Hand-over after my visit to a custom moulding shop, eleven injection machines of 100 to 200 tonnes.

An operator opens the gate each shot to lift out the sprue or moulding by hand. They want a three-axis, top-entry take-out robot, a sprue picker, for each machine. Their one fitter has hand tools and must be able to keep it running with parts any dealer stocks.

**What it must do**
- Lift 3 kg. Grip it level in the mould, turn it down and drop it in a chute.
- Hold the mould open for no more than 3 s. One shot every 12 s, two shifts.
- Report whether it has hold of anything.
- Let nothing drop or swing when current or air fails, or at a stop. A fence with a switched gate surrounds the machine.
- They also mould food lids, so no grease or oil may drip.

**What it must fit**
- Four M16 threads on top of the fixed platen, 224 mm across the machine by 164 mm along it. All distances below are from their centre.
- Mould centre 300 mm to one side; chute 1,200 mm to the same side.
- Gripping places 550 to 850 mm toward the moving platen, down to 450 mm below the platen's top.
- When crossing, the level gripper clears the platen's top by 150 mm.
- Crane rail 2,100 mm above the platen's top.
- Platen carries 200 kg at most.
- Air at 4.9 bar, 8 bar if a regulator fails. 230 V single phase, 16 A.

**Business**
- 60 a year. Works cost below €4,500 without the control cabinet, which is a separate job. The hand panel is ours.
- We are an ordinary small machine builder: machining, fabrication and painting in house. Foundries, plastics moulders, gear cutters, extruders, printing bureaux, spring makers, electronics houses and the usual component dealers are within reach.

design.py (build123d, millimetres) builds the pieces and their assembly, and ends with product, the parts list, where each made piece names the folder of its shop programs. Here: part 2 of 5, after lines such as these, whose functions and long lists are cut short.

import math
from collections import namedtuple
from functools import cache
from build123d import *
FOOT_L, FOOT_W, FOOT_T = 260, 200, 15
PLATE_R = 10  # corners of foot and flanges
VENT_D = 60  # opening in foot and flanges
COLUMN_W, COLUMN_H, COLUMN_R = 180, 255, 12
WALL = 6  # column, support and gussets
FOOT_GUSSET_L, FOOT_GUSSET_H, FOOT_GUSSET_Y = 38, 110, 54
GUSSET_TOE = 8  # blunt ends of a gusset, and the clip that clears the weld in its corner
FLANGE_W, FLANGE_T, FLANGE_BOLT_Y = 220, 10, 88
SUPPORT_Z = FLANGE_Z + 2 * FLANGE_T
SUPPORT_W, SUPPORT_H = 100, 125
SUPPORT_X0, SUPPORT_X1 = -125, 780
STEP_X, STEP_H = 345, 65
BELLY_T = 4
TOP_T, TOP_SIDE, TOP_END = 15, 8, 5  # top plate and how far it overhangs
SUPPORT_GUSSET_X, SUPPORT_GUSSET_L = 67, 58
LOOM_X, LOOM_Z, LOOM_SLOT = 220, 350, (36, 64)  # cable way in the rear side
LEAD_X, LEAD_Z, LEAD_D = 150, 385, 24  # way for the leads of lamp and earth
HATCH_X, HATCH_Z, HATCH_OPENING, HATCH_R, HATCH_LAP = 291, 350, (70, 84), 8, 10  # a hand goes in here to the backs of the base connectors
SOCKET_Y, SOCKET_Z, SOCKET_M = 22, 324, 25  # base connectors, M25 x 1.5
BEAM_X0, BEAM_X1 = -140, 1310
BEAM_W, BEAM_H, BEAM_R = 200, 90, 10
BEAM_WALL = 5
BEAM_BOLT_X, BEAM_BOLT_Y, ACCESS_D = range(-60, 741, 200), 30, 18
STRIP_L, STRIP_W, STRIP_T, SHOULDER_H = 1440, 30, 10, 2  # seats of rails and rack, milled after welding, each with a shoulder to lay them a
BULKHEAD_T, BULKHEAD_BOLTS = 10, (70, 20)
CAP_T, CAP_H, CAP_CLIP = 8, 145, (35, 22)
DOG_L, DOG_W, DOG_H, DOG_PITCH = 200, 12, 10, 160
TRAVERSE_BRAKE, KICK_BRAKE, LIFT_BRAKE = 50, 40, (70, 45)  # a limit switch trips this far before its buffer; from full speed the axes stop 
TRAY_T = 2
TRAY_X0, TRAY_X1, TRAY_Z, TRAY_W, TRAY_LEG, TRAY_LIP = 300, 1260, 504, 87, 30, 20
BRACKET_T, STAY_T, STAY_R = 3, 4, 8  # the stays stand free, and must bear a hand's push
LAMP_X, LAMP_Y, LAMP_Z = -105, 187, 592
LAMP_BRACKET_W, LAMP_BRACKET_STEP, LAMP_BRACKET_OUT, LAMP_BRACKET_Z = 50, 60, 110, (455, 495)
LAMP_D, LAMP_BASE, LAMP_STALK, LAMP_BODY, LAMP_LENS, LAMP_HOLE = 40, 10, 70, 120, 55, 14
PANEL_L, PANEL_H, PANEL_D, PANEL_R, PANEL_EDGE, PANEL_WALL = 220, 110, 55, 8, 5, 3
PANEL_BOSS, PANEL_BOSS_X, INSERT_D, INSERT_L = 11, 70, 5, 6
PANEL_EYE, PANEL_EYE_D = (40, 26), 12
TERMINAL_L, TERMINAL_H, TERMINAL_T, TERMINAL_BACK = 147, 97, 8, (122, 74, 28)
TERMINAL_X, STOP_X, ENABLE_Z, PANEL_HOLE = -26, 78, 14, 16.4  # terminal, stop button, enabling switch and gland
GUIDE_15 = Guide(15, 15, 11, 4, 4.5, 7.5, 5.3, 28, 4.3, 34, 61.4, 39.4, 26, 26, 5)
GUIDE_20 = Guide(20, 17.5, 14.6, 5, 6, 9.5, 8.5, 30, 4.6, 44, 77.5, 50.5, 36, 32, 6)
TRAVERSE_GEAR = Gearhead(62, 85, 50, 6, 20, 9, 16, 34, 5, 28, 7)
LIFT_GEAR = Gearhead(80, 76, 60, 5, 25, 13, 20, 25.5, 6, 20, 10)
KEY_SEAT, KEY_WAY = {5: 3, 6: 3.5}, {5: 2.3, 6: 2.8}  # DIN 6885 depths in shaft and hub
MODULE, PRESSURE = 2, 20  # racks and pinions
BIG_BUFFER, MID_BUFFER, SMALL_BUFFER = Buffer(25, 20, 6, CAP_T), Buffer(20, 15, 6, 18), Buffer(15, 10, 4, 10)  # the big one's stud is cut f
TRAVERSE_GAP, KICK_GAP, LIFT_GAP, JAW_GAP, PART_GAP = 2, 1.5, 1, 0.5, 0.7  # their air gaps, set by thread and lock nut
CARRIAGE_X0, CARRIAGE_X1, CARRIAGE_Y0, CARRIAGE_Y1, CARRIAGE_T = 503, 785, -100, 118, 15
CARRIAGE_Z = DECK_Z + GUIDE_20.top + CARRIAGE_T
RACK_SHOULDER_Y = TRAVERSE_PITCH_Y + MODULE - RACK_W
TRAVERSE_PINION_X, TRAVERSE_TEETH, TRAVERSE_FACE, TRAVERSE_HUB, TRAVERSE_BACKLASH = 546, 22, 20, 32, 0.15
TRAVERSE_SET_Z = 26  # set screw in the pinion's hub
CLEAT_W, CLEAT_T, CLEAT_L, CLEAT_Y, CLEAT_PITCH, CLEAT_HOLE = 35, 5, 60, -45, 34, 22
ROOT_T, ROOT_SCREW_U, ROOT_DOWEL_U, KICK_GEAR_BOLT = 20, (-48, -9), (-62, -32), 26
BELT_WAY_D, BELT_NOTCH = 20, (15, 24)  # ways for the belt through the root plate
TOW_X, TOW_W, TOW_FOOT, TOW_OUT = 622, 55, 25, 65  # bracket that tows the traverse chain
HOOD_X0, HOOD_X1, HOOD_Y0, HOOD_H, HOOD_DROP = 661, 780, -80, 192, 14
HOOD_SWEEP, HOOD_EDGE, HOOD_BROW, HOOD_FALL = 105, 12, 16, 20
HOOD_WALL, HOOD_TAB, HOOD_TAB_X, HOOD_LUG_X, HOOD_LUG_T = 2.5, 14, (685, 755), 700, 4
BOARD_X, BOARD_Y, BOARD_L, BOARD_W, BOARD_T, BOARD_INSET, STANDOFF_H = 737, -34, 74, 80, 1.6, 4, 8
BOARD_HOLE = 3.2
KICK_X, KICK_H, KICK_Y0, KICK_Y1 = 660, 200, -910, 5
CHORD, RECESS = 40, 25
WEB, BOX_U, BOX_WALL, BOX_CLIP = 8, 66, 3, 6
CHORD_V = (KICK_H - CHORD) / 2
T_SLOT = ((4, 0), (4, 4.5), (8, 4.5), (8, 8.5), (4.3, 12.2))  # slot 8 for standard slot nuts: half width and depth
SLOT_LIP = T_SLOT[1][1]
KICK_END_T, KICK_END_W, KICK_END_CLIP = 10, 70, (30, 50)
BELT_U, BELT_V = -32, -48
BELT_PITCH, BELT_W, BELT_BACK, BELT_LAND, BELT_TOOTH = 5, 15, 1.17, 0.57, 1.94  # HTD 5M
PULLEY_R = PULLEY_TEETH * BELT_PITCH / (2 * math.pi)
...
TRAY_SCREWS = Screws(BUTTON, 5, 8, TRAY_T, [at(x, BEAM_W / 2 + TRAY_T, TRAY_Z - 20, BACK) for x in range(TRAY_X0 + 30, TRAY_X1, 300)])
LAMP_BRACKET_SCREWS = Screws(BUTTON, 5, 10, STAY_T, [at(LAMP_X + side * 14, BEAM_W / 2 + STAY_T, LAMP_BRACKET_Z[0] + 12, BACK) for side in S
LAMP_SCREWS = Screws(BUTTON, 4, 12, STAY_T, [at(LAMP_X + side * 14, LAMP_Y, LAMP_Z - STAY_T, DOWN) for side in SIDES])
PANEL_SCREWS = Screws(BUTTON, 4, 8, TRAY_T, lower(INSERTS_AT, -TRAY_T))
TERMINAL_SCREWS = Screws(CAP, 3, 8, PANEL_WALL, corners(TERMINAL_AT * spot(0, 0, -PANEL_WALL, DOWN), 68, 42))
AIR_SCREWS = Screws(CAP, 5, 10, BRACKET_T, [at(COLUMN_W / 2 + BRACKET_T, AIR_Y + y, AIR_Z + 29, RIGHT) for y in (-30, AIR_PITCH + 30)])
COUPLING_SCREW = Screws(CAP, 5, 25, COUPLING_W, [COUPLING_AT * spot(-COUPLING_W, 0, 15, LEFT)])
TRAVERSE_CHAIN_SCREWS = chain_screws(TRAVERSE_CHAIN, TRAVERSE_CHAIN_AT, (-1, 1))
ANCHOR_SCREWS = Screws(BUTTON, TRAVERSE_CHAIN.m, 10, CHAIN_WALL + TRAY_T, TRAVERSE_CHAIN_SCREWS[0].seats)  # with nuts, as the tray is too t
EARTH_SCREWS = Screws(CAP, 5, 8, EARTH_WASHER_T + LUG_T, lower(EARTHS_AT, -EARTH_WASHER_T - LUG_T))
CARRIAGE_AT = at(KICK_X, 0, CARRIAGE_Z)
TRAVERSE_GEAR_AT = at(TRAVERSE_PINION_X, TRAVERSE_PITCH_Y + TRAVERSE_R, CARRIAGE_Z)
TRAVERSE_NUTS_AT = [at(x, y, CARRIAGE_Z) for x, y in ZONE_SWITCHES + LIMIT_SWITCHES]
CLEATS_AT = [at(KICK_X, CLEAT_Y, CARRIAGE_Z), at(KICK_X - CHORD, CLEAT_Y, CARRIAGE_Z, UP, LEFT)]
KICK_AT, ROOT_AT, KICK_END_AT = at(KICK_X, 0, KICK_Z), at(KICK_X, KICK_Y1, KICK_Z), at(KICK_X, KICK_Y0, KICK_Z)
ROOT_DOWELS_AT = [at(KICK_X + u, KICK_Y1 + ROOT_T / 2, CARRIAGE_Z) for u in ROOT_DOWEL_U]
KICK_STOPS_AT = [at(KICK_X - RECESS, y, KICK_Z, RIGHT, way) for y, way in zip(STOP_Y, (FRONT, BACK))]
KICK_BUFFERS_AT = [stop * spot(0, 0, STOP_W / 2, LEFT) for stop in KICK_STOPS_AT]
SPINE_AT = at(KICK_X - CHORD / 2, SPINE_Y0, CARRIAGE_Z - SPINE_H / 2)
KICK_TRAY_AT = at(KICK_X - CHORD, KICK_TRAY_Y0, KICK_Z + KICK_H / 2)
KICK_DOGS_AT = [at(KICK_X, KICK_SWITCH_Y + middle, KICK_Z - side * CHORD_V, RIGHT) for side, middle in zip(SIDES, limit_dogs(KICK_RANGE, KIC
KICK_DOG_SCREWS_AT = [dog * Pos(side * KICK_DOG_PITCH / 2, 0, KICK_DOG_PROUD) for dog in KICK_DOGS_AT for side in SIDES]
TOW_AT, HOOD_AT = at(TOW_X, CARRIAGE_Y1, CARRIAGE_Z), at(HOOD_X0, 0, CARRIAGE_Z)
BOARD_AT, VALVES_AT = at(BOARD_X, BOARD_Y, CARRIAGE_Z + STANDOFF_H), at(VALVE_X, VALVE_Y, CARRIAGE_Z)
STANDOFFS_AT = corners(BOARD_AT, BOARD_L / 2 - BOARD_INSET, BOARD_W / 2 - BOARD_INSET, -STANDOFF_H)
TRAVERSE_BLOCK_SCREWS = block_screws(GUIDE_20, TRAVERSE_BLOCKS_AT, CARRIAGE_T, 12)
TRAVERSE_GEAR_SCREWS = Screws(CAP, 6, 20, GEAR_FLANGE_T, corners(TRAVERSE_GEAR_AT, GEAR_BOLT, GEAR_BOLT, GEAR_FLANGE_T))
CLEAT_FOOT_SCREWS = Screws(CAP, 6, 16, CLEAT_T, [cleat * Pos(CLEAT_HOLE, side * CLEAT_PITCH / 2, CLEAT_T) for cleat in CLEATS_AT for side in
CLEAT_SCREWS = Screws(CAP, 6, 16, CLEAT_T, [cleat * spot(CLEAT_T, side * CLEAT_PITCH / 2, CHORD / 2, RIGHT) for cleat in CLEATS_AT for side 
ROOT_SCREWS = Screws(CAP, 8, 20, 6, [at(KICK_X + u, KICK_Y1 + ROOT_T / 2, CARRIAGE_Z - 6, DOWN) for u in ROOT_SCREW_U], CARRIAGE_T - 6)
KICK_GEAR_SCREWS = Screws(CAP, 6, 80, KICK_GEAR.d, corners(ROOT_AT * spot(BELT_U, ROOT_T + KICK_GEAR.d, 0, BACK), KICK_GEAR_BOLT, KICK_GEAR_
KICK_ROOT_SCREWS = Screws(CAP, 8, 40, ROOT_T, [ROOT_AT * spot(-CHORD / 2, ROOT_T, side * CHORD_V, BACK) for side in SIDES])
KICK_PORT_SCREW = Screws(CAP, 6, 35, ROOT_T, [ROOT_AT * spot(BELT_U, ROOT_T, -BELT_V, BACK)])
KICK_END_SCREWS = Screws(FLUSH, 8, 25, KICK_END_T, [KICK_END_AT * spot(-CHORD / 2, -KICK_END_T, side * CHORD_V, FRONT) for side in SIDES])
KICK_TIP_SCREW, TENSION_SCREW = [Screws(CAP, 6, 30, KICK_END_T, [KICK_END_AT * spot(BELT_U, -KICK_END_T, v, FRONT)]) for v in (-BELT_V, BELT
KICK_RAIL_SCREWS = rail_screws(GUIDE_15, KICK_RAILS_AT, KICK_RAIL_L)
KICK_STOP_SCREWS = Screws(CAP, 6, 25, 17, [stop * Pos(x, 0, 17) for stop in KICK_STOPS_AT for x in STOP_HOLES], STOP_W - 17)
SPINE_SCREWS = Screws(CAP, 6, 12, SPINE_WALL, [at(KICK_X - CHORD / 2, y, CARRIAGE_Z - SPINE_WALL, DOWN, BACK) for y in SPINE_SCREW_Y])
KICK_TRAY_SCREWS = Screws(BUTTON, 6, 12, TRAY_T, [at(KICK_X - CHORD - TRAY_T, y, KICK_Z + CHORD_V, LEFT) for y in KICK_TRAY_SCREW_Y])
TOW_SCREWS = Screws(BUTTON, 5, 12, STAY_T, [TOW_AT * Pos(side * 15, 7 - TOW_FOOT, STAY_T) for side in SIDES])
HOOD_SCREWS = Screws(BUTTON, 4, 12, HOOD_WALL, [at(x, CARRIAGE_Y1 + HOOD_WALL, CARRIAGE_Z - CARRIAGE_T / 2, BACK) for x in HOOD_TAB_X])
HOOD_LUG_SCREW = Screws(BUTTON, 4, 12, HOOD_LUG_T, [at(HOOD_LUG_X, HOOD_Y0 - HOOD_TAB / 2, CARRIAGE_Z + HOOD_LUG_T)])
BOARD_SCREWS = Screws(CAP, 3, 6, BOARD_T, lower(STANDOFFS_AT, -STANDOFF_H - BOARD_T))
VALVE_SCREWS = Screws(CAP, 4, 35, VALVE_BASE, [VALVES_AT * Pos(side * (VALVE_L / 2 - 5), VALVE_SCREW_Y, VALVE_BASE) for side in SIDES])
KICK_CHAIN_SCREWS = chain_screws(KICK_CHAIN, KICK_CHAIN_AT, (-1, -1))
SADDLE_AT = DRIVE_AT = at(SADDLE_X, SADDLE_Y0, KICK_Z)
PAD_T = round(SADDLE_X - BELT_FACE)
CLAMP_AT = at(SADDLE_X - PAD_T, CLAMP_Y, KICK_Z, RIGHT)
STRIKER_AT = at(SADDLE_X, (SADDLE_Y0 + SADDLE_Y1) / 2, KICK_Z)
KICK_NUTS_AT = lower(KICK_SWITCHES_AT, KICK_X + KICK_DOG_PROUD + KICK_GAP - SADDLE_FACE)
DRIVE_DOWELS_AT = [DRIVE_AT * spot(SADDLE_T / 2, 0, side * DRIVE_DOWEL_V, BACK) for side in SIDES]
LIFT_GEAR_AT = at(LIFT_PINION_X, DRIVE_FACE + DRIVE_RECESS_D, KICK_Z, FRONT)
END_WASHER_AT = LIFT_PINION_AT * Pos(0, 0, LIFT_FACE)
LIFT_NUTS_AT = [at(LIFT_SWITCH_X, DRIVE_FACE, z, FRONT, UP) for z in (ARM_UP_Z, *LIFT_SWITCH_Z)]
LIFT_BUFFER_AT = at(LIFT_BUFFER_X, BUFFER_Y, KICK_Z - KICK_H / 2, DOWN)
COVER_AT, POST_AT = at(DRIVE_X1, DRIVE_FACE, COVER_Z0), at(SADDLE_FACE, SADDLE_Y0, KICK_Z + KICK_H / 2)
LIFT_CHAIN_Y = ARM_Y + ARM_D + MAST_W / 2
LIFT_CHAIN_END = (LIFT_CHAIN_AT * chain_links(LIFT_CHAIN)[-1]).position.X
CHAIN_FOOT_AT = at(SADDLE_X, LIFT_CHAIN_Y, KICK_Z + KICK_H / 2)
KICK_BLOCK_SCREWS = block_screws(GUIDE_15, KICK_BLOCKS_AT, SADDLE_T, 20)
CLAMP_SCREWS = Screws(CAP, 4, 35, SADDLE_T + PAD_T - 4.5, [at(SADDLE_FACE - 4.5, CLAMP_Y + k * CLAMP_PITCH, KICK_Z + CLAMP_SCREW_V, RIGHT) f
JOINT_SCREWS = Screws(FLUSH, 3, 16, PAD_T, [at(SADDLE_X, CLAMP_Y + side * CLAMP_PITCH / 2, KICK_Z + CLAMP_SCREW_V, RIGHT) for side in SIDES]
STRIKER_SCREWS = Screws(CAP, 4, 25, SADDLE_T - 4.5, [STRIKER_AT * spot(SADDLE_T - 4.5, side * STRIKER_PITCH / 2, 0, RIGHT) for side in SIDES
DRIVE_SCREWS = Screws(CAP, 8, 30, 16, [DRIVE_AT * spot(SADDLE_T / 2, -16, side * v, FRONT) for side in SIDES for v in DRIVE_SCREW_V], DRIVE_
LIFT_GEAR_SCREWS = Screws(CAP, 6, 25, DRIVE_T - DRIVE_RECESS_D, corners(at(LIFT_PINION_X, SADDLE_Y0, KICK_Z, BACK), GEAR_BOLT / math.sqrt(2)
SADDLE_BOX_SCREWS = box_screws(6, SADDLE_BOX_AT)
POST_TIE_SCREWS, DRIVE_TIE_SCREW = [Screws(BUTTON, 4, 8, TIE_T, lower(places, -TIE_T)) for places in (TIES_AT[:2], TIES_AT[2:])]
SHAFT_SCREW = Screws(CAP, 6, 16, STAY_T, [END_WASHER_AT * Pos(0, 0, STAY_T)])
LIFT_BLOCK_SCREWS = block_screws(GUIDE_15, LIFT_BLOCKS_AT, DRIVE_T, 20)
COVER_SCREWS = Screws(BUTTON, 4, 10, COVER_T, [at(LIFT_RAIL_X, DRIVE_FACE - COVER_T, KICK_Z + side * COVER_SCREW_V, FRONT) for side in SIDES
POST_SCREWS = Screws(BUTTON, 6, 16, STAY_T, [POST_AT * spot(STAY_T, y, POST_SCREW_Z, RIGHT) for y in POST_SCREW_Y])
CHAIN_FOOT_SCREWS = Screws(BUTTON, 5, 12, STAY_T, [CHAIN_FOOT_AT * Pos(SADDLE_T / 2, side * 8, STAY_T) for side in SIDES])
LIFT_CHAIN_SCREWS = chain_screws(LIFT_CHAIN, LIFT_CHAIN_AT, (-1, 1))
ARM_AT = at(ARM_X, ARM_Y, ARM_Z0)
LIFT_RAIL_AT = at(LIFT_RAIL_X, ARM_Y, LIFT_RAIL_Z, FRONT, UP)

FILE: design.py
LIFT_RACK_AT = at(LIFT_PINION_X + LIFT_R, ARM_Y, LIFT_RACK_Z, FRONT, UP)
FLAG_AT = at(FLAG_X, ARM_Y, round(LIFT_SWITCH_Z[1] - limit_dogs(LIFT_RANGE, LIFT_BRAKE[1], FLAG_L)[1]), FRONT, UP)
ARM_WAYS_AT = [at(ARM_X, ARM_Y + ARM_D, z, BACK) for z in ARM_WAY_Z]
TOP_STOP_AT, CLEVIS_AT = at(TOP_STOP_X, ARM_Y, TOP_STOP_Z), at(ARM_X, ARM_Y, CYLINDER_Z)
ARM_BUFFER_AT, TOP_STOP_DOWEL_AT = TOP_STOP_AT * spot(0, BIG_BUFFER.d / 2 - TOP_STOP_L, 0, DOWN), TOP_STOP_AT * spot(0, 0, TOP_STOP_DOWEL_Z, FRONT)
ARM_BOX_AT = at(ARM_X, ARM_Y + ARM_D, ARM_BOX_Z, BACK, UP)
ARM_PLUGS_AT = [socket * Rot(0, 0, -90) for socket in box_sockets(4, ARM_BOX_AT)]
MAST_AT, BAND_AT = at(MAST_X, LIFT_CHAIN_Y, MAST_Z0), at(BAND_X, LIFT_CHAIN_Y, BAND_Z)
WRIST_AT = at(ARM_X, WRIST_Y, WRIST_Z)
WRIST_STOP_AT = WRIST_AT * spot(WRIST_STOP_X, WRIST_STOP_Y, GRIP_REAR + WRIST_STOP_PAD[1] + WRIST_STOP_HEAD, DOWN)
WRIST_NUT_AT = at(ARM_X + WRIST_STOP_X, WRIST_Y + WRIST_STOP_Y, ARM_Z0 - FORK_T, DOWN)
CYLINDER_AT = at(ARM_X, CYLINDER_Y, CYLINDER_Z) * Rot(180 - math.degrees(CYLINDER_LEAN), 0, 0) * Pos(0, 0, CYLINDER_L)
CYLINDER_PORTS = [spot(-CYLINDER_D / 2, 0, z, LEFT, FRONT) for z in (-CYLINDER_CAP / 2, CYLINDER_NECK + CYLINDER_CAP / 2 - CYLINDER_L)]
PISTON_MIDDLE = (CYLINDER_NECK - CYLINDER_L - CYLINDER_STROKE) / 2
REEDS_AT = [CYLINDER_AT * spot(0, 0, PISTON_MIDDLE + travel, way, BACK) for travel, way in ((0, UP), (ROD_TRAVEL, DOWN))]
REED_CLAMP = spot(REED_W / 2, -CYLINDER_TUBE / 2 - 5, 0, RIGHT)
LINK_AT = CYLINDER_AT * Pos(0, 0, LINK_L)
JAW_AT = WRIST_AT * Pos(0, *JAW_PIVOT) * Rot(JAW_OPEN, 0, 0)
BARREL_AT = WRIST_AT * Pos(0, STEM_Y, GRIP_FLOOR)
BARREL_PORT, BARREL_SET = spot(-PORT_FLAT, 0, -PORT_DOWN, LEFT), spot(GRIP_W / 2, 0, NECK_SET_Z, RIGHT)
BARREL_ELBOW_AT = BARREL_AT * BARREL_PORT * Rot(0, 0, ELBOW_DIP)
PISTON_AT = BARREL_AT * Pos(0, 0, -PISTON_DOWN)
JAW_SWITCH_AT = WRIST_AT * spot(0, STEM_Y + STEM_D / 2 + JAW_GAP, JAW_SWITCH_Z, BACK)
PART_SWITCH_AT = WRIST_AT * Pos(0, PART_SWITCH_Y, JAW_PIVOT[1] + JAW_TIE[1] + JAW_PIN / 2 + PART_GAP)

LIFT_RAIL_SCREWS = rail_screws(GUIDE_15, [LIFT_RAIL_AT], LIFT_RAIL_L)
LIFT_RACK_SCREWS = rack_screws(LIFT_RACK_AT, LIFT_RACK_L)
FLAG_SCREWS = Screws(FLUSH, 4, 30, FLAG_H, [FLAG_AT * Pos(side * FLAG_L / 4, 0, FLAG_H) for side in SIDES])
TOP_STOP_SCREWS = Screws(CAP, 6, 30, FLAG_H - 6, [TOP_STOP_AT * spot(0, 6 - FLAG_H, z, FRONT) for z in TOP_STOP_SCREW_Z], 6)
ARM_BOX_SCREWS = box_screws(4, ARM_BOX_AT)
MAST_SCREWS = Screws(BUTTON, 5, 8, BRACKET_T, [at(MAST_SCREW_X + 3, ARM_Y + ARM_D + BRACKET_T, z, BACK) for z in MAST_SCREW_Z])
CLEVIS_SCREWS = Screws(CAP, 6, 12, 5.5, [at((CLEVIS_X0 + CLEVIS_X1) / 2, ARM_Y - 5.5, CYLINDER_Z + z, FRONT) for z in CLEVIS_SCREW_Z], CLEVIS_BASE - 5.5)
REED_SCREWS = Screws(CAP, 3, REED_W, (REED_W + REED_SLIT) / 2, [reed * REED_CLAMP for reed in REEDS_AT])
FORK_SCREWS = Screws(CAP, 6, 20, 4, [ARM_AT * spot(side * ARM_PORT[0], ARM_PORT[1], -4, DOWN) for side in SIDES], FORK_T - 4)
FINGER_SCREWS = Screws(BUTTON, 5, 16, FINGER_T, [WRIST_AT * spot(side * (GRIP_W / 2 + FINGER_T), y, z, (side, 0, 0)) for side in SIDES for y, z in FINGER_SCREWS_AT])


# ---------------------------------------------------------------- Pedestal, support and traverse beam

def make_foot():
    with BuildPart() as foot:
        with BuildSketch():
            RectangleRounded(FOOT_L, FOOT_W, PLATE_R)
            Circle(VENT_D / 2, mode=Mode.SUBTRACT)
        extrude(amount=FOOT_T)
        PLATEN_SCREWS.holes(FOOT_AT)
    return foot.part


def make_column():
    with BuildPart() as column:
        with BuildSketch():
            RectangleRounded(COLUMN_W, COLUMN_W, COLUMN_R)
            RectangleRounded(COLUMN_W - 2 * WALL, COLUMN_W - 2 * WALL, COLUMN_R - WALL, mode=Mode.SUBTRACT)
        extrude(amount=COLUMN_H)
        AIR_SCREWS.threads(COLUMN_AT, WALL)
        COUPLING_SCREW.threads(COLUMN_AT, WALL)
    return column.part


def gusset_outline(length, height):
    toe = GUSSET_TOE
    return outline([(toe, 0), (length, 0), (length, toe), (toe, height), (0, height), (0, toe)], Plane.XZ)


def make_foot_gusset():
    with BuildPart() as gusset:
        extrude(gusset_outline(FOOT_GUSSET_L, FOOT_GUSSET_H), WALL / 2, both=True)
    return gusset.part


def make_support_gusset():
    with BuildPart() as gusset:
        extrude(gusset_outline(SUPPORT_GUSSET_L, SUPPORT_H), WALL / 2, both=True)
    return gusset.part


def make_flange():
    with BuildPart() as flange:
        with BuildSketch():
            RectangleRounded(FOOT_L, FLANGE_W, PLATE_R)
            Circle(VENT_D / 2, mode=Mode.SUBTRACT)
        extrude(amount=FLANGE_T)
        FLANGE_BOLTS.holes(FLANGES_AT[0])
    return flange.part


def side_outline():
    return outline([(SUPPORT_X0, 0), (STEP_X, 0, 2 * BELLY_T), (STEP_X, STEP_H, BELLY_T), (SUPPORT_X1, STEP_H, 2 * BELLY_T), (SUPPORT_X1, SUPPORT_H), (SUPPORT_X0, SUPPORT_H)], Plane.XZ)


def make_front_side():
    with BuildPart() as side:
        extrude(side_outline(), WALL)
    return side.part


def make_rear_side():
    with BuildPart() as side:
        extrude(side_outline(), WALL)
        with BuildSketch(Plane.XZ):  # cable ways
            with Locations((LOOM_X, LOOM_Z - SUPPORT_Z)):
                SlotOverall(LOOM_SLOT[1], LOOM_SLOT[0], rotation=90)
            with Locations((LEAD_X, LEAD_Z - SUPPORT_Z)):
                Circle(LEAD_D / 2)
            with Locations((HATCH_X, HATCH_Z - SUPPORT_Z)):
                RectangleRounded(*HATCH_OPENING, HATCH_R)
        extrude(amount=WALL, mode=Mode.SUBTRACT)
        drill(within(REAR_SIDE_AT, EARTHS_AT[:1]), EARTH_SCREWS.m, WALL)
        HATCH_SCREWS.threads(REAR_SIDE_AT, WALL)
    return side.part


def make_hatch():
    with BuildPart() as hatch:
        with BuildSketch():
            RectangleRounded(*[side + 2 * HATCH_LAP for side in HATCH_OPENING], HATCH_LAP / 2)
        extrude(amount=TRAY_T)
        HATCH_SCREWS.holes(HATCH_AT)
    return hatch.part


def make_support_end():
    with BuildPart() as end:
        with BuildSketch(Plane.YZ):
            Rectangle(SUPPORT_W - 2 * WALL, SUPPORT_H, align=(Align.CENTER, Align.MIN))
        extrude(amount=WALL)
    return end.part


def make_belly():
    """The stepped underside of the support, between its sides."""
    reach = SUPPORT_X1 - STEP_X
    with BuildPart() as belly:
        extrude(folded([(FOOT_L / 2 - STEP_X, 0), (0, 0), (0, STEP_H), (reach, STEP_H), (reach, SUPPORT_H)], BELLY_T, Plane.XZ), SUPPORT_W / 2 - WALL, both=True)
        drill(within(BELLY_AT, SOCKETS_AT), SOCKET_M, BELLY_T)
    return belly.part


def make_support_top():
    with BuildPart() as top:
        with BuildSketch():
            with Locations(((SUPPORT_X0 + SUPPORT_X1) / 2, 0)):
                RectangleRounded(SUPPORT_X1 - SUPPORT_X0 + 2 * TOP_END, SUPPORT_W + 2 * TOP_SIDE, TOP_END)
        extrude(amount=TOP_T)
        BEAM_SCREWS.threads(TOP_AT, TOP_T)
    return top.part


def make_beam():
    with BuildPart() as beam:
        with BuildSketch(Plane.YZ):
            RectangleRounded(BEAM_W, BEAM_H, BEAM_R)
            RectangleRounded(BEAM_W - 2 * BEAM_WALL, BEAM_H - 2 * BEAM_WALL, BEAM_R - BEAM_WALL, mode=Mode.SUBTRACT)
        extrude(amount=(BEAM_X1 - BEAM_X0) / 2, both=True)
        BEAM_SCREWS.holes(BEAM_AT)
        drill(lower(within(BEAM_AT, BEAM_SCREWS.seats), BEAM_WALL - BEAM_H), ACCESS_D, BEAM_WALL)  # screw and driver go in here
        for screws in (DOG_SCREWS, TRAY_SCREWS, LAMP_BRACKET_SCREWS):
            screws.threads(BEAM_AT, BEAM_WALL)
        drill(within(BEAM_AT, EARTHS_AT[1:]), EARTH_SCREWS.m, BEAM_WALL)
        for screws in (TRAVERSE_RAIL_SCREWS, TRAVERSE_RACK_SCREWS):  # tapped through strip and wall in one
            screws.threads(BEAM_AT, STRIP_T + BEAM_WALL)
    return beam.part


def make_rail_strip():
    with BuildPart() as strip:
        Box(STRIP_L, STRIP_W, STRIP_T, align=HANG)
        slab(-STRIP_L / 2, STRIP_L / 2, GUIDE_20.size / 2, STRIP_W / 2, 0, SHOULDER_H)
        TRAVERSE_RAIL_SCREWS.threads(RAIL_STRIPS_AT[0], STRIP_T)
    return strip.part


def make_rack_strip():
    with BuildPart() as strip:
        Box(STRIP_L, STRIP_W, STRIP_T, align=HANG)
        slab(-STRIP_L / 2, STRIP_L / 2, -STRIP_W / 2, RACK_SHOULDER_Y, 0, SHOULDER_H)
        TRAVERSE_RACK_SCREWS.threads(RACK_STRIP_AT, STRIP_T)
    return strip.part


def make_bulkhead():
    with BuildPart() as bulkhead:
        with BuildSketch():
            RectangleRounded(BEAM_W - 2 * BEAM_WALL, BEAM_H - 2 * BEAM_WALL, BEAM_R - BEAM_WALL)
            Circle(BEAM_H / 4, mode=Mode.SUBTRACT)
        extrude(amount=-BULKHEAD_T)
        CAP_SCREWS.threads(BULKHEADS_AT[0], BULKHEAD_T)
    return bulkhead.part


def end_cap(place):
    y0, y1, (clip_y, clip_z) = -BEAM_W / 2, BEAM_W / 2, CAP_CLIP
    with BuildPart() as cap:
        extrude(outline([(y0, 0), (y1, 0), (y1, CAP_H - clip_z), (y1 - clip_y, CAP_H), (y0 + clip_y, CAP_H), (y0, CAP_H - clip_z)], Plane.YZ, 3), CAP_T)
        CAP_SCREWS.holes(place)
        drill(within(place, TRAVERSE_BUFFERS_AT), BIG_BUFFER.m, CAP_T)
    return cap.part


def make_left_end_cap():
    return end_cap(LEFT_CAP_AT)


def make_right_end_cap():
    return end_cap(RIGHT_CAP_AT)


def make_dog():
    with BuildPart() as dog:
        Box(DOG_L, DOG_W, DOG_H, align=STAND)
        DOG_SCREWS.holes(DOGS_AT[0])
    return dog.part


def make_traverse_tray():
    with BuildPart() as tray:
        extrude(folded([(TRAY_T, -TRAY_LEG), (TRAY_T, -TRAY_T), (TRAY_W, -TRAY_T), (TRAY_W, TRAY_LIP)], TRAY_T, Plane.YZ), TRAY_X1 - TRAY_X0)
        TRAY_SCREWS.holes(TRAY_AT)
        ANCHOR_SCREWS.holes(TRAY_AT)
    return tray.part


def make_lamp_bracket():
    """Steps out behind the carriage's path, then up to the lamp."""
    t, (low, step), shelf = STAY_T, LAMP_BRACKET_Z, LAMP_Z - LAMP_BRACKET_Z[1] - STAY_T
    with BuildPart() as bracket:
        extrude(folded([(t, low - step), (t, 0), (LAMP_BRACKET_STEP, 0), (LAMP_BRACKET_STEP, shelf), (LAMP_BRACKET_OUT, shelf)], t, Plane.YZ, STAY_R), LAMP_BRACKET_W / 2, both=True)
        LAMP_BRACKET_SCREWS.holes(LAMP_BRACKET_AT)
        LAMP_SCREWS.holes(LAMP_BRACKET_AT)
        drill(within(LAMP_BRACKET_AT, [LAMP_AT]), LAMP_HOLE, t)
    return bracket.part


def make_panel_box():
    """The hand panel's shell, open at the back."""
    t, inserts = PANEL_WALL, within(PANEL_AT, INSERTS_AT)
    with BuildPart() as box:
        with BuildSketch():
            RectangleRounded(PANEL_L, PANEL_H, PANEL_R)
        extrude(amount=PANEL_D)
        fillet(box.edges().group_by(Axis.Z)[-1], PANEL_EDGE)
        with BuildSketch():
            RectangleRounded(PANEL_L - 2 * t, PANEL_H - 2 * t, PANEL_R - t)
            with Locations(*[tuple(insert.position)[:2] for insert in inserts]):
                Circle(PANEL_BOSS / 2, mode=Mode.SUBTRACT)
        extrude(amount=PANEL_D - t, mode=Mode.SUBTRACT)
        with BuildSketch(Plane.XY.offset(PANEL_D)):
            with Locations((TERMINAL_X, 0)):
                RectangleRounded(TERMINAL_BACK[0] + 2, TERMINAL_BACK[1] + 2, 2)
            with Locations((STOP_X, 0)):
                Circle(22.3 / 2)  # standard hole for a 22 mm button
        extrude(amount=-t, mode=Mode.SUBTRACT)
        drill([PANEL_LEAD, ENABLE_HOLE], PANEL_HOLE, t)
        drill(inserts, INSERT_D, INSERT_L + 2)
        TERMINAL_SCREWS.holes(PANEL_AT)
    return box.part


def make_panel_back():
    """Shuts the shell, and has the eye that the panel hangs by."""
    x, y, (wide, high) = PANEL_L / 2, PANEL_H / 2, PANEL_EYE
    with BuildPart() as back:
        half = [(x, -y), (x, y), (wide / 2, y), (wide / 2, y + high)]
        extrude(outline(half + [(-a, b) for a, b in half[::-1]], radius=PANEL_R), -TRAY_T)
        drill([spot(0, y + high / 2, 0)], PANEL_EYE_D, TRAY_T)
        PANEL_SCREWS.holes(PANEL_AT)
    return back.part

# ---------------------------------------------------------------- Main carriage

def make_carriage_plate():
    with BuildPart() as plate:
        with BuildSketch():
            with Locations(((CARRIAGE_X0 + CARRIAGE_X1) / 2 - KICK_X, (CARRIAGE_Y0 + CARRIAGE_Y1) / 2)):
                RectangleRounded(CARRIAGE_X1 - CARRIAGE_X0, CARRIAGE_Y1 - CARRIAGE_Y0, 4)
        extrude(amount=-CARRIAGE_T)
        seat(within(CARRIAGE_AT, [TRAVERSE_GEAR_AT]), TRAVERSE_GEAR.spigot + SLIP, CARRIAGE_T)
        seat(within(CARRIAGE_AT, ROOT_DOWELS_AT), 6 - PRESS, CARRIAGE_T)
        TRAVERSE_BLOCK_SCREWS.holes(CARRIAGE_AT)
        ROOT_SCREWS.holes(CARRIAGE_AT)
        for screws in (TRAVERSE_GEAR_SCREWS, CLEAT_FOOT_SCREWS, TOW_SCREWS, HOOD_LUG_SCREW, VALVE_SCREWS):
            screws.threads(CARRIAGE_AT, CARRIAGE_T)
        HOOD_SCREWS.threads(CARRIAGE_AT)
        tap(within(CARRIAGE_AT, STANDOFFS_AT), 3, 8)
        drill(within(CARRIAGE_AT, TRAVERSE_NUTS_AT), 12, CARRIAGE_T)  # M12 x 1 for the switches
    return plate.part


def make_cleat():
    with BuildPart() as cleat:
        extrude(outline([(0, 0), (CLEAT_W, 0), (CLEAT_W, CLEAT_T), (CLEAT_T, CLEAT_T), (CLEAT_T, CLEAT_W), (0, CLEAT_W)], Plane.XZ), CLEAT_L / 2, both=True)
        CLEAT_FOOT_SCREWS.holes(CLEATS_AT[0])
        CLEAT_SCREWS.holes(CLEATS_AT[0])
    return cleat.part


def make_root_plate():
    """Stands on the carriage; the kick beam is screwed to its front and the kick gearbox to its back."""
    v, deep, v0, v1 = KICK_H / 2, BELT_NOTCH[0], BELT_V - BELT_NOTCH[1] / 2, BELT_V + BELT_NOTCH[1] / 2
    with BuildPart() as plate:
        extrude(outline([(-KICK_END_W, -v), (0, -v), (0, v0), (-deep, v0, 6), (-deep, v1, 6), (0, v1), (0, v), (-KICK_END_W, v)], Plane.XZ), -ROOT_T)
        drill([spot(BELT_U - round(PULLEY_R), 0, BELT_V, FRONT)], BELT_WAY_D, ROOT_T)
        for screws in (KICK_ROOT_SCREWS, KICK_PORT_SCREW):
            screws.holes(ROOT_AT)
        KICK_GEAR_SCREWS.threads(ROOT_AT, ROOT_T)
        ROOT_SCREWS.threads(ROOT_AT)
        KICK_CHAIN_SCREWS[0].threads(ROOT_AT)
        seat([place * Rot(180, 0, 0) for place in within(ROOT_AT, ROOT_DOWELS_AT)], 6 + SLIP, 12)
    return plate.part


def gear_outline(teeth, backlash):
    """Involute teeth; the first points along x."""
    pitch, pressure = MODULE * teeth / 2, math.radians(PRESSURE)
    base, tip, root = pitch * math.cos(pressure), pitch + MODULE, pitch - 1.25 * MODULE
    start = max(base, root)

    def flank(r, side, k):
        angle = math.acos(min(base / r, 1))
        half = (math.pi * MODULE / 2 - backlash) / (2 * pitch) + math.tan(pressure) - pressure - math.tan(angle) + angle
        return Vector(r, 0).rotate(Axis.Z, math.degrees(side * half) + 360 * k / teeth)

    with BuildSketch() as sketch:
        with BuildLine():
            for k in range(teeth):
                for side in SIDES:
                    ThreePointArc(*[flank(r, side, k) for r in (start, pitch, tip)])
                    if start > root:
                        Line(flank(root, side, k), flank(start, side, k))
                RadiusArc(flank(tip, -1, k), flank(tip, 1, k), -tip)
                RadiusArc(flank(root, 1, k), flank(root, -1, k + 1), -root)
        make_face()
    return sketch.sketch


def keyed_bore(gear, top, bottom=0):
    """The bore that suits a gearhead's shaft, with a DIN 6885 keyway."""
    seat([spot(0, 0, top)], gear.shaft + SLIP, top - bottom)
    countersink([spot(0, 0, bottom, DOWN)], gear.shaft + SLIP, gear.shaft + SLIP + 2 * LEAD_IN)
    slab(0, gear.shaft / 2 + KEY_WAY[gear.key], -gear.key / 2, gear.key / 2, bottom, top, Mode.SUBTRACT)


def make_traverse_pinion():
    with BuildPart() as pinion:
        extrude(gear_outline(TRAVERSE_TEETH, TRAVERSE_BACKLASH), TRAVERSE_FACE)
        rod(TRAVERSE_HUB, TRAVERSE_FACE, TRAVERSE_GEAR.shaft_l)
        keyed_bore(TRAVERSE_GEAR, TRAVERSE_GEAR.shaft_l)
        drill([spot(TRAVERSE_HUB / 2, 0, TRAVERSE_SET_Z, RIGHT)], 4, TRAVERSE_HUB / 2)
    return pinion.part


def make_tow_bracket():
    t, shelf = STAY_T, TRAY_Z + CHAIN_RISE - CARRIAGE_Z - STAY_T
    with BuildPart() as bracket:
        extrude(folded([(-TOW_FOOT, 0), (0, 0), (0, shelf), (TOW_OUT, shelf)], t, Plane.YZ), TOW_W / 2, both=True)
        TOW_SCREWS.holes(TOW_AT)
        TRAVERSE_CHAIN_SCREWS[1].threads(TOW_AT, t)
    return bracket.part


def hood_body(inset):
    """The hood's outside, or the room inside it. It is open below and toward the kick beam."""
    y0, y1, top = HOOD_Y0 + inset, CARRIAGE_Y1 + HOOD_WALL - inset, HOOD_H - inset
    with BuildPart() as body:
        loft([outline([(y0, 0), (y1, 0), (y1, top - fall - HOOD_DROP, HOOD_SWEEP - inset), (y0, top - fall, HOOD_BROW - inset)], Plane.YZ.offset(x))
              for x, fall in ((0, 0), (HOOD_X1 - HOOD_X0 - inset, HOOD_FALL))], ruled=True)
        fillet([edge for edge in body.faces().sort_by(Axis.X)[-1].edges() if edge.center().Z > 1], HOOD_EDGE - inset)
    return body.part


def make_hood():
    outside, room = hood_body(0), hood_body(HOOD_WALL)
    with BuildPart() as hood:
        add(outside)
        add(room, mode=Mode.SUBTRACT)
        for x in HOOD_TAB_X:
            slab(x - HOOD_X0 - HOOD_TAB / 2, x - HOOD_X0 + HOOD_TAB / 2, CARRIAGE_Y1, CARRIAGE_Y1 + HOOD_WALL, -HOOD_TAB, 0)
        slab(HOOD_LUG_X - HOOD_X0 - HOOD_TAB / 2, HOOD_LUG_X - HOOD_X0 + HOOD_TAB / 2, HOOD_Y0 - HOOD_TAB, HOOD_Y0, 0, HOOD_LUG_T)
        HOOD_SCREWS.holes(HOOD_AT)
        HOOD_LUG_SCREW.holes(HOOD_AT)
    return hood.part


def make_junction_board():
    with BuildPart() as board:
        Box(BOARD_L, BOARD_W, BOARD_T, align=STAND)
        drill(within(BOARD_AT, BOARD_SCREWS.seats), BOARD_HOLE, BOARD_T)
    return board.part


# ---------------------------------------------------------------- Kick beam

def kick_section():
    """Two slotted chords, the web that carries the rails, and a closed back in which the belt returns."""
    inner, web = KICK_H / 2 - CHORD, -RECESS - WEB
    with BuildSketch() as section:
        half = [(-RECESS, inner), (0, inner), (0, KICK_H / 2), (-CHORD, KICK_H / 2), (-CHORD, inner + BOX_WALL), (BOX_CLIP - BOX_U, inner + BOX_WALL), (-BOX_U, inner + BOX_WALL - BOX_CLIP)]
        Polygon(*half, *[(u, -v) for u, v in half[::-1]], align=None)
        fillet([corner for corner in section.vertices() if corner.X > -1 or abs(corner.Y) > CHORD_V], 2)
        room = [(web, inner), (BOX_WALL + 4 - BOX_U, inner), (BOX_WALL - BOX_U, inner - 4)]
        Polygon(*room, *[(u, -v) for u, v in room[::-1]], align=None, mode=Mode.SUBTRACT)
        with Locations((BELT_U, -BELT_V)):
            Circle(PORT_BOSS / 2)
            Circle(CORE[6] / 2, mode=Mode.SUBTRACT)
        slot = [(w, CHORD / 2 - d) for w, d in T_SLOT]
        for side in SIDES:
            with Locations((-CHORD / 2, side * CHORD_V)):
                Circle(CORE[8] / 2, mode=Mode.SUBTRACT)
                for turn in (-90, 90, 90 - 90 * side):
                    Polygon(*slot[::-1], *[(-w, d) for w, d in slot], align=None, rotation=turn, mode=Mode.SUBTRACT)
    return section.sketch


def make_kick_beam():
    v0 = CHORD - KICK_H / 2
    with BuildPart() as beam:
        extrude(Plane.XZ.offset(-KICK_Y1) * kick_section(), KICK_Y1 - KICK_Y0, dir=FRONT)
        notch = [(KICK_Y0, v0), (KICK_Y0 + NOTCH_L, v0, 6), (KICK_Y0 + NOTCH_L, v0 + YOKE_H + 0.5, 6), (KICK_Y0, v0 + YOKE_H + 0.5)]
        extrude(outline(notch, Plane.YZ.offset(-RECESS)), -WEB, mode=Mode.SUBTRACT)  # the idler stands in this notch
        KICK_RAIL_SCREWS.threads(KICK_AT, WEB)
        KICK_STOP_SCREWS.threads(KICK_AT, WEB)
        for screws in (KICK_ROOT_SCREWS, KICK_PORT_SCREW, KICK_END_SCREWS, KICK_TIP_SCREW):
            screws.threads(KICK_AT)
    return beam.part


def make_kick_end_plate():
    v, u, (clip_u, clip_v) = KICK_H / 2, -KICK_END_W, KICK_END_CLIP
    with BuildPart() as plate:
        extrude(outline([(0, -v), (0, v), (u + clip_u, v), (u, v - clip_v), (u, clip_v - v), (u + clip_u, -v)], Plane.XZ, 2), KICK_END_T)
        for screws in (KICK_END_SCREWS, KICK_TIP_SCREW, TENSION_SCREW):
            screws.holes(KICK_END_AT)
    return plate.part


def make_idler_yoke():
    """Carries the idler; the tension screw draws it toward the end plate."""
    floor, z, gap = YOKE_BASE - YOKE_BACK, YOKE_H / 2, YOKE_GAP / 2
    with BuildPart() as yoke:
        side = [(-YOKE_BACK, -z), (YOKE_NOSE, -z), (YOKE_NOSE, -gap), (floor, -gap, 5.5), (floor, gap, 5.5), (YOKE_NOSE, gap), (YOKE_NOSE, z), (-YOKE_BACK, z)]
        extrude(outline(side, Plane.YZ), YOKE_W / 2, both=True)
        seat([spot(0, 0, z)], BEARING_608[0] - PRESS, YOKE_H)
        drill([spot(0, -YOKE_BACK, 0, FRONT)], TENSION_SCREW.m, YOKE_BASE + 1)
    return yoke.part


def make_idler():
    d = BEARING_608[1] - BEARING_PRESS
    with BuildPart() as idler:
        Cylinder(IDLER_D / 2, IDLER_W)
        for side in SIDES:
            rod(IDLER_RIM, side * IDLER_FACE / 2, side * IDLER_W / 2)
        seat([spot(0, 0, side * IDLER_W / 2, (0, 0, side)) for side in SIDES], d, IDLER_W)
        Cylinder(IDLER_GROOVE[0] / 2, IDLER_GROOVE[1], mode=Mode.SUBTRACT)  # the circlip stands between the bearings
    return idler.part


def make_kick_stop():
    with BuildPart() as stop:
        slab(0, STOP_L, -STOP_W / 2, STOP_W / 2, 0, STOP_W)
        KICK_STOP_SCREWS.holes(KICK_STOPS_AT[0])
        tap(within(KICK_STOPS_AT[0], KICK_BUFFERS_AT[:1]), MID_BUFFER.m, MID_BUFFER.stud + 2)
    return stop.part


def make_kick_dog():
    """Two set screws press its shoulders against the lips of its slot."""
    half = [(KICK_DOG_TONGUE / 2, KICK_DOG_PROUD), (KICK_DOG_TONGUE / 2, -SLOT_LIP), (KICK_DOG_W / 2, -SLOT_LIP), (KICK_DOG_W / 2, -T_SLOT[3][1])]
    with BuildPart() as dog:
        extrude(outline(half + [(-y, z) for y, z in half[::-1]], Plane.YZ), KICK_DOG_L / 2, both=True)
        drill(within(KICK_DOGS_AT[0], KICK_DOG_SCREWS_AT[:2]), 4, KICK_DOG_PROUD + T_SLOT[3][1])
    return dog.part


def make_spine():
    with BuildPart() as spine:
        with BuildSketch(Plane.XZ):
            RectangleRounded(CHORD, SPINE_H, 2 * SPINE_WALL)
            RectangleRounded(CHORD - 2 * SPINE_WALL, SPINE_H - 2 * SPINE_WALL, SPINE_WALL, mode=Mode.SUBTRACT)
        extrude(amount=SPINE_Y0 - SPINE_Y1)
        SPINE_SCREWS.holes(SPINE_AT)
        drill(lower(within(SPINE_AT, SPINE_SCREWS.seats), SPINE_WALL - SPINE_H), 12, SPINE_WALL)  # screw and driver go in here
    return spine.part


def make_kick_tray():
    with BuildPart() as tray:
        extrude(folded([(0, -CHORD + 8), (0, 0), (TRAY_T - KICK_TRAY_W, 0), (TRAY_T - KICK_TRAY_W, KICK_TRAY_LIP)], TRAY_T, Plane.XZ), KICK_TRAY_Y0 - KICK_TRAY_Y1)
        KICK_TRAY_SCREWS.holes(KICK_TRAY_AT)
    return tray.part


# ---------------------------------------------------------------- Kick carriage and vertical drive

def make_saddle():
    with BuildPart() as saddle:
        slab(0, SADDLE_T, 0, SADDLE_Y1 - SADDLE_Y0, SADDLE_CLEAR - KICK_H / 2, KICK_H / 2)
        for screws in (KICK_BLOCK_SCREWS, CLAMP_SCREWS, STRIKER_SCREWS):
            screws.holes(SADDLE_AT)
        DRIVE_SCREWS.threads(SADDLE_AT)
        CHAIN_FOOT_SCREWS.threads(SADDLE_AT)
        SADDLE_BOX_SCREWS.threads(SADDLE_AT)
        POST_SCREWS.threads(SADDLE_AT, SADDLE_T)
        seat([place * Rot(180, 0, 0) for place in within(SADDLE_AT, DRIVE_DOWELS_AT)], 6 + SLIP, 12)
        drill(within(SADDLE_AT, KICK_NUTS_AT), 12, SADDLE_T)  # M12 x 1 for the switches
    return saddle.part


def make_striker():
    with BuildPart() as striker:
        Box(STRIKER_H, SADDLE_Y1 - SADDLE_Y0 + 2 * STRIKER_OUT, STRIKER_T, align=(Align.MAX, Align.CENTER, Align.CENTER))
        STRIKER_SCREWS.threads(STRIKER_AT)
    return striker.part


def make_belt_pad():
    with BuildPart() as pad:
        slab(-CLAMP_L / 2, CLAMP_L / 2, *PAD_V, 0, PAD_T)
        CLAMP_SCREWS.holes(CLAMP_AT)
        JOINT_SCREWS.holes(CLAMP_AT)
    return pad.part


def make_belt_clamp():
    """Holds six teeth of each end of the belt against the pad."""
    with BuildPart() as clamp:
        slab(-CLAMP_L / 2, CLAMP_L / 2, *CLAMP_V, -CLAMP_T, 0)
        slab(-CLAMP_L / 2, CLAMP_L / 2, CLAMP_V[0], CLAMP_STEP, -CLAMP_LAND, 0, Mode.SUBTRACT)
        with BuildSketch():
            with Locations((0, CLAMP_V[0])):
                with GridLocations(BELT_PITCH, 0, CLAMP_L // BELT_PITCH, 1):
                    SlotOverall(2 * (CLAMP_STEP - GROOVE_STOP - CLAMP_V[0]), GROOVE_W, rotation=90)
        extrude(amount=-CLAMP_LAND - GROOVE_D, mode=Mode.SUBTRACT)
        CLAMP_SCREWS.threads(CLAMP_AT, CLAMP_T)
        JOINT_SCREWS.threads(CLAMP_AT, CLAMP_T)
    return clamp.part


def make_drive_plate():
    reach, v = DRIVE_RECESS_X - SADDLE_X, DRIVE_RECESS_V
    with BuildPart() as plate:
        slab(0, DRIVE_X1 - SADDLE_X, -DRIVE_T, 0, -KICK_H / 2, KICK_H / 2)
        extrude(outline([(0, -v), (reach, -v, DRIVE_RECESS_R), (reach, v, DRIVE_RECESS_R), (0, v)], Plane.XZ.offset(DRIVE_T)), -DRIVE_RECESS_D, mode=Mode.SUBTRACT)
        seat(within(DRIVE_AT, [LIFT_GEAR_AT]), LIFT_GEAR.spigot + SLIP, DRIVE_T)
        seat(within(DRIVE_AT, DRIVE_DOWELS_AT), 6 - PRESS, DRIVE_T)
        for screws in (DRIVE_SCREWS, LIFT_GEAR_SCREWS, LIFT_BLOCK_SCREWS):
            screws.holes(DRIVE_AT)
        COVER_SCREWS.threads(DRIVE_AT)
        DRIVE_TIE_SCREW.threads(DRIVE_AT)
        tap(within(DRIVE_AT, [LIFT_BUFFER_AT]), SMALL_BUFFER.m, SMALL_BUFFER.stud + 2)
        drill(within(DRIVE_AT, LIFT_NUTS_AT), 8, DRIVE_T)  # M8 x 1 for the switches
    return plate.part


def make_lift_pinion():
    """Steel, and keyed to the shaft: the arm hangs on these teeth. It runs in a film of tacky food-grade grease."""
    with BuildPart() as pinion:
        extrude(gear_outline(LIFT_TEETH, LIFT_BACKLASH), LIFT_FACE)
        rod(HUB_D, -HUB_T, 0)
        keyed_bore(LIFT_GEAR, LIFT_FACE, -HUB_T)
        with PolarLocations(LIFT_HOLE_CIRCLE / 2, LIFT_HOLES):
            Cylinder(LIFT_HOLE_D / 2, LIFT_FACE, align=STAND, mode=Mode.SUBTRACT)
    return pinion.part


def make_end_washer():
    """Keeps the lift pinion on its shaft."""
    with BuildPart() as washer:
        rod(END_WASHER_D, 0, STAY_T)
        SHAFT_SCREW.holes(END_WASHER_AT)
    return washer.part


def make_lift_cover():
    with BuildPart() as cover:
        extrude(folded([(COVER_R, COVER_D), (COVER_R, 0), (DRIVE_RECESS_X - DRIVE_X1, 0)], COVER_T, Plane.XY, COVER_R), COVER_Z1 - COVER_Z0)
        COVER_SCREWS.holes(COVER_AT)
    return cover.part


def make_chain_post():
    """Tows the kick chain and leads its cables on to the arm."""
    top = CHAIN_RISE + KICK_CHAIN.high + STAY_T
    with BuildPart() as post:
        extrude(folded([(STAY_T, -KICK_H), (STAY_T, top), (STAY_T - POST_OUT, top)], STAY_T, Plane.XZ, STAY_R), KICK_H, both=True)
        extrude(outline(POST_OUTLINE, Plane.YZ, 3), POST_OUT, both=True, mode=Mode.INTERSECT)
        POST_SCREWS.holes(POST_AT)
        KICK_CHAIN_SCREWS[1].threads(POST_AT, STAY_T)
        POST_TIE_SCREWS.threads(POST_AT, STAY_T)
    return post.part


def make_chain_foot():
    reach = LIFT_CHAIN_END + LIFT_CHAIN.high / 2 + STAY_T - SADDLE_X
    with BuildPart() as foot:
        extrude(folded([(0, 0), (reach, 0), (reach, CHAIN_FOOT_H)], STAY_T, Plane.XZ, STAY_R), LIFT_CHAIN.wide / 2, both=True)
        CHAIN_FOOT_SCREWS.holes(CHAIN_FOOT_AT)
        LIFT_CHAIN_SCREWS[1].threads(CHAIN_FOOT_AT, STAY_T)
    return foot.part


# ---------------------------------------------------------------- Arm, wrist and gripper

def arm_section():
    """A closed section with a thick front for rail and rack, and two screw ports."""
    x, (port_x, port_y) = ARM_W / 2, ARM_PORT
    with BuildSketch() as section:
        half = [(x, 0), (x, ARM_D - ARM_CLIP), (x - ARM_CLIP, ARM_D)]
        Polygon(*half, *[(-a, b) for a, b in half[::-1]], align=None)
        fillet(section.vertices(), 1.5)
        room = [(x - ARM_SIDE, ARM_FRONT), (x - ARM_SIDE, port_y - PORT_BOSS / 2), (port_x - PORT_BOSS / 2, port_y - PORT_BOSS / 2, 4), (port_x - PORT_BOSS / 2, ARM_D - ARM_REAR)]
        add(outline(room + [(-a, *rest) for a, *rest in room[::-1]], radius=1), mode=Mode.SUBTRACT)
        with Locations((-port_x, port_y), (port_x, port_y)):
            Circle(CORE[6] / 2, mode=Mode.SUBTRACT)
    return section.sketch


def make_arm():
    with BuildPart() as arm:
        extrude(arm_section(), ARM_Z1 - ARM_Z0)
        for screws in (LIFT_RAIL_SCREWS, LIFT_RACK_SCREWS, FLAG_SCREWS, TOP_STOP_SCREWS, CLEVIS_SCREWS):
            screws.threads(ARM_AT, ARM_FRONT)
        for screws in (MAST_SCREWS, ARM_BOX_SCREWS):
            screws.threads(ARM_AT, ARM_REAR)
        seat(within(ARM_AT, [TOP_STOP_DOWEL_AT]), TOP_STOP_DOWEL + SLIP, ARM_FRONT)
        FORK_SCREWS.threads(ARM_AT)
        drill(within(ARM_AT, ARM_WAYS_AT), ARM_WAY_D, ARM_REAR)
    return arm.part


def make_arm_flag():
    with BuildPart() as flag:
        Box(FLAG_L, FLAG_W, FLAG_H, align=STAND)
        FLAG_SCREWS.holes(FLAG_AT)
    return flag.part


def make_top_stop():
    """Keeps the arm from running out of its blocks: the dowel takes the blow, the screws down the leg its moment."""
    side = [(0, TOP_STOP_H), (-TOP_STOP_L, TOP_STOP_H, 2), (-TOP_STOP_L, 0), (-FLAG_H, 0, 5.5), (-FLAG_H, -TOP_STOP_LEG), (0, -TOP_STOP_LEG)]
    with BuildPart() as stop:
        extrude(outline(side, Plane.YZ), TOP_STOP_W / 2, both=True)
        slab(-TOP_STOP_W / 2, TOP_STOP_RELIEF_D - TOP_STOP_W / 2, -FLAG_H, 0, -TOP_STOP_LEG, TOP_STOP_RELIEF_L - TOP_STOP_LEG, Mode.SUBTRACT)
        TOP_STOP_SCREWS.holes(TOP_STOP_AT)
        seat([spot(0, -FLAG_H, TOP_STOP_DOWEL_Z, FRONT)], TOP_STOP_DOWEL - PRESS, FLAG_H)
        drill(within(TOP_STOP_AT, [ARM_BUFFER_AT]), BIG_BUFFER.m, TOP_STOP_H)
    return stop.part


def make_mast():
    """The channel above the arm, in which the vertical chain ends and rises."""
    y = MAST_W / 2
    with BuildPart() as mast:
        extrude(folded([(-MAST_LEG, -y), (0, -y), (0, y), (-MAST_LEG, y)], BRACKET_T, Plane.XY), MAST_Z1 - MAST_Z0)
        slab(-MAST_LEG, 0, y - 3 * BRACKET_T, y, 0, MAST_CUT, Mode.SUBTRACT)  # lets the driver reach the screws
        MAST_SCREWS.holes(MAST_AT)
        LIFT_CHAIN_SCREWS[0].threads(MAST_AT, BRACKET_T)
    return mast.part


def make_guide_band():
    reach, y = MAST_X - MAST_LEG + BAND_LAP - BAND_X, MAST_W / 2
    with BuildPart() as band:
        extrude(folded([(reach, -y), (0, -y), (0, y), (reach, y)], COVER_T, Plane.XY, BAND_R), BAND_H, dir=UP)
    return band.part


def make_clevis():
    (low, under, top), half = CLEVIS_Z, CYLINDER_EYE_W / 2 + SIDE_PLAY
    with BuildPart() as clevis:
        side = [(0, low), (0, top), (-CLEVIS_OUT, top), (-CLEVIS_OUT, under, 4), (-CLEVIS_BASE, under, 5.5), (-CLEVIS_BASE, low)]
        extrude(outline(side, Plane.YZ.offset(CLEVIS_X0 - ARM_X)), CLEVIS_X1 - CLEVIS_X0)
        slab(-half, half, -CLEVIS_OUT, -CLEVIS_FLOOR, low, top, Mode.SUBTRACT)
        seat([spot(CLEVIS_X0 - ARM_X, CYLINDER_Y - ARM_Y, 0, LEFT)], CYLINDER_PIN - PRESS, CLEVIS_X1 - CLEVIS_X0)
        CLEVIS_SCREWS.holes(CLEVIS_AT)
    return clevis.part


def make_wrist_link():
    """Lengthens the cylinder's rod to the gripper's crank pin; its eye is the origin."""
    mouth = [spot(0, 0, LINK_START - LINK_L, DOWN)]
    with BuildPart() as link:
        rod(LINK_D, LINK_START - LINK_L, LINK_D / 2)
        chamfer(link.edges().group_by(Axis.Z)[-1], LINK_NOSE)
        for way in SIDES:
            slab(way * LINK_EYE_W / 2, way * LINK_D, -LINK_D, LINK_D, -LINK_FLATS, LINK_D, Mode.SUBTRACT)
        seat([spot(LINK_EYE_W / 2, 0, 0, RIGHT)], JAW_BUSH, LINK_EYE_W)
        drill(mouth, ROD_M, LINK_THREAD)
        drill(mouth, LINK_CORE, LINK_THREAD + 2 * ROD_PITCH)
    return link.part

def make_wrist_fork():
    top, rear = ARM_Z0 - WRIST_Z, ARM_Y + ARM_D - WRIST_Y
    with BuildPart() as fork:
        side = [(-FORK_R, top), (-FORK_R, -FORK_R, FORK_R - 1), (FORK_R - 2, -FORK_R, FORK_R - 1), (FORK_HEEL, top - FORK_T, FORK_FILLET), (rear, top - FORK_T), (rear, top)]
        extrude(outline(side, Plane.YZ), ARM_W / 2, both=True)
        slab(-FORK_GAP / 2, FORK_GAP / 2, -FORK_R, rear, -FORK_R, top - FORK_T, Mode.SUBTRACT)
        seat([spot(ARM_W / 2, 0, 0, RIGHT)], WRIST_BUSH, ARM_W)
        drill(within(WRIST_AT, [WRIST_NUT_AT]), WRIST_STOP_M, FORK_T)
        FORK_SCREWS.holes(WRIST_AT)
    return fork.part


def make_gripper_body():
    x = GRIP_W / 2
    with BuildPart() as body:
        extrude(outline(GRIP_OUTLINE, Plane.YZ, GRIP_R), x, both=True)
        slab(-LINK_EYE_W / 2 - SIDE_PLAY, LINK_EYE_W / 2 + SIDE_PLAY, -70, 0, GRIP_SLOT_Z, 50, Mode.SUBTRACT)  # the link's eye lies here
        seat([spot(x, 0, 0, RIGHT)], WRIST_PIN - PRESS, GRIP_W)
        seat([spot(x, *CRANK_PIN, RIGHT)], JAW_PIN - PRESS, GRIP_W)
        seat([spot(side * x, *JAW_PIVOT, (side, 0, 0)) for side in SIDES], JAW_BUSH, GRIP_W)
        with BuildSketch(Plane.YZ):  # the stem's pin moves in this slot
            with Locations((STEM_Y, STEM_SLOT_Z)):
                SlotCenterToCenter(STEM_SLOT_L, STEM_SLOT_W, rotation=90)
        extrude(amount=x, both=True, mode=Mode.SUBTRACT)
        neck = [spot(0, STEM_Y, GRIP_FLOOR, DOWN)]
        drill(neck, NECK_D, NECK_L + 2)
        drill(neck, STEM_D + 1, STEM_TOP - GRIP_FLOOR + 2)
        drill(within(WRIST_AT, [BARREL_AT * BARREL_SET]), 4, x)  # M4 for the barrel's set screw
        drill([spot(0, GRIP_REAR, JAW_SWITCH_Z, BACK), spot(0, PART_SWITCH_Y, NOSE_Z)], 5, GRIP_REAR - STEM_Y)  # M5 x 0.5 for the switches
        drill([spot(x, y, z, RIGHT) for y, z in FINGER_SCREWS_AT], FINGER_SCREWS.m, GRIP_W)
    return body.part


def serrations(y, z):
    """Five notches across a finger's pad, which starts at y."""
    with BuildSketch(Plane.YZ) as notches:
        with Locations(*[(y + NOTCH_PITCH * k, z) for k in range(1, 6)]):
            Rectangle(NOTCH, NOTCH, rotation=45)
    return notches.sketch


def make_upper_finger():
    x = FINGER_T / 2
    with BuildPart() as finger:
        extrude(outline([(*UPPER_FINGER[0], 5), (*UPPER_FINGER[1], 10), (*UPPER_FINGER[2], 60), (*UPPER_FINGER[3], 3), *UPPER_FINGER[4:]], Plane.YZ), x, both=True)
        extrude(serrations(*UPPER_FINGER[4]), x, both=True, mode=Mode.SUBTRACT)
        drill([spot(x, 0, 0, RIGHT)], WRIST_PIN + SLIP, FINGER_T)
        drill([spot(x, y, z, RIGHT) for y, z in FINGER_SCREWS_AT], CLEAR[FINGER_SCREWS.m], FINGER_T)
    return finger.part


def make_lower_finger():
    x = FINGER_T / 2
    with BuildPart() as finger:
        extrude(outline([(*LOWER_FINGER[0], 5), (*LOWER_FINGER[1], 5), *LOWER_FINGER[2:6], (*LOWER_FINGER[6], 3), (*LOWER_FINGER[7], 60)], Plane.YZ), x, both=True)
        extrude(serrations(*LOWER_FINGER[5]), x, both=True, mode=Mode.SUBTRACT)
        drill([spot(x, 0, 0, RIGHT), spot(x, *JAW_TIE, RIGHT)], JAW_PIN - PRESS, FINGER_T)
        with BuildSketch(Plane.YZ):  # the stem's pin rides here
            with Locations(JAW_SLOT_AT):
                SlotCenterToCenter(JAW_SLOT_L, STEM_PIN + RUN)
        extrude(amount=x, both=True, mode=Mode.SUBTRACT)
    return finger.part


def ring_groove(root, wide, z):
    revolve(outline([(root / 2, z - wide / 2), (BARREL_D, z - wide / 2), (BARREL_D, z + wide / 2), (root / 2, z + wide / 2)], Plane.XZ), Axis.Z, mode=Mode.SUBTRACT)
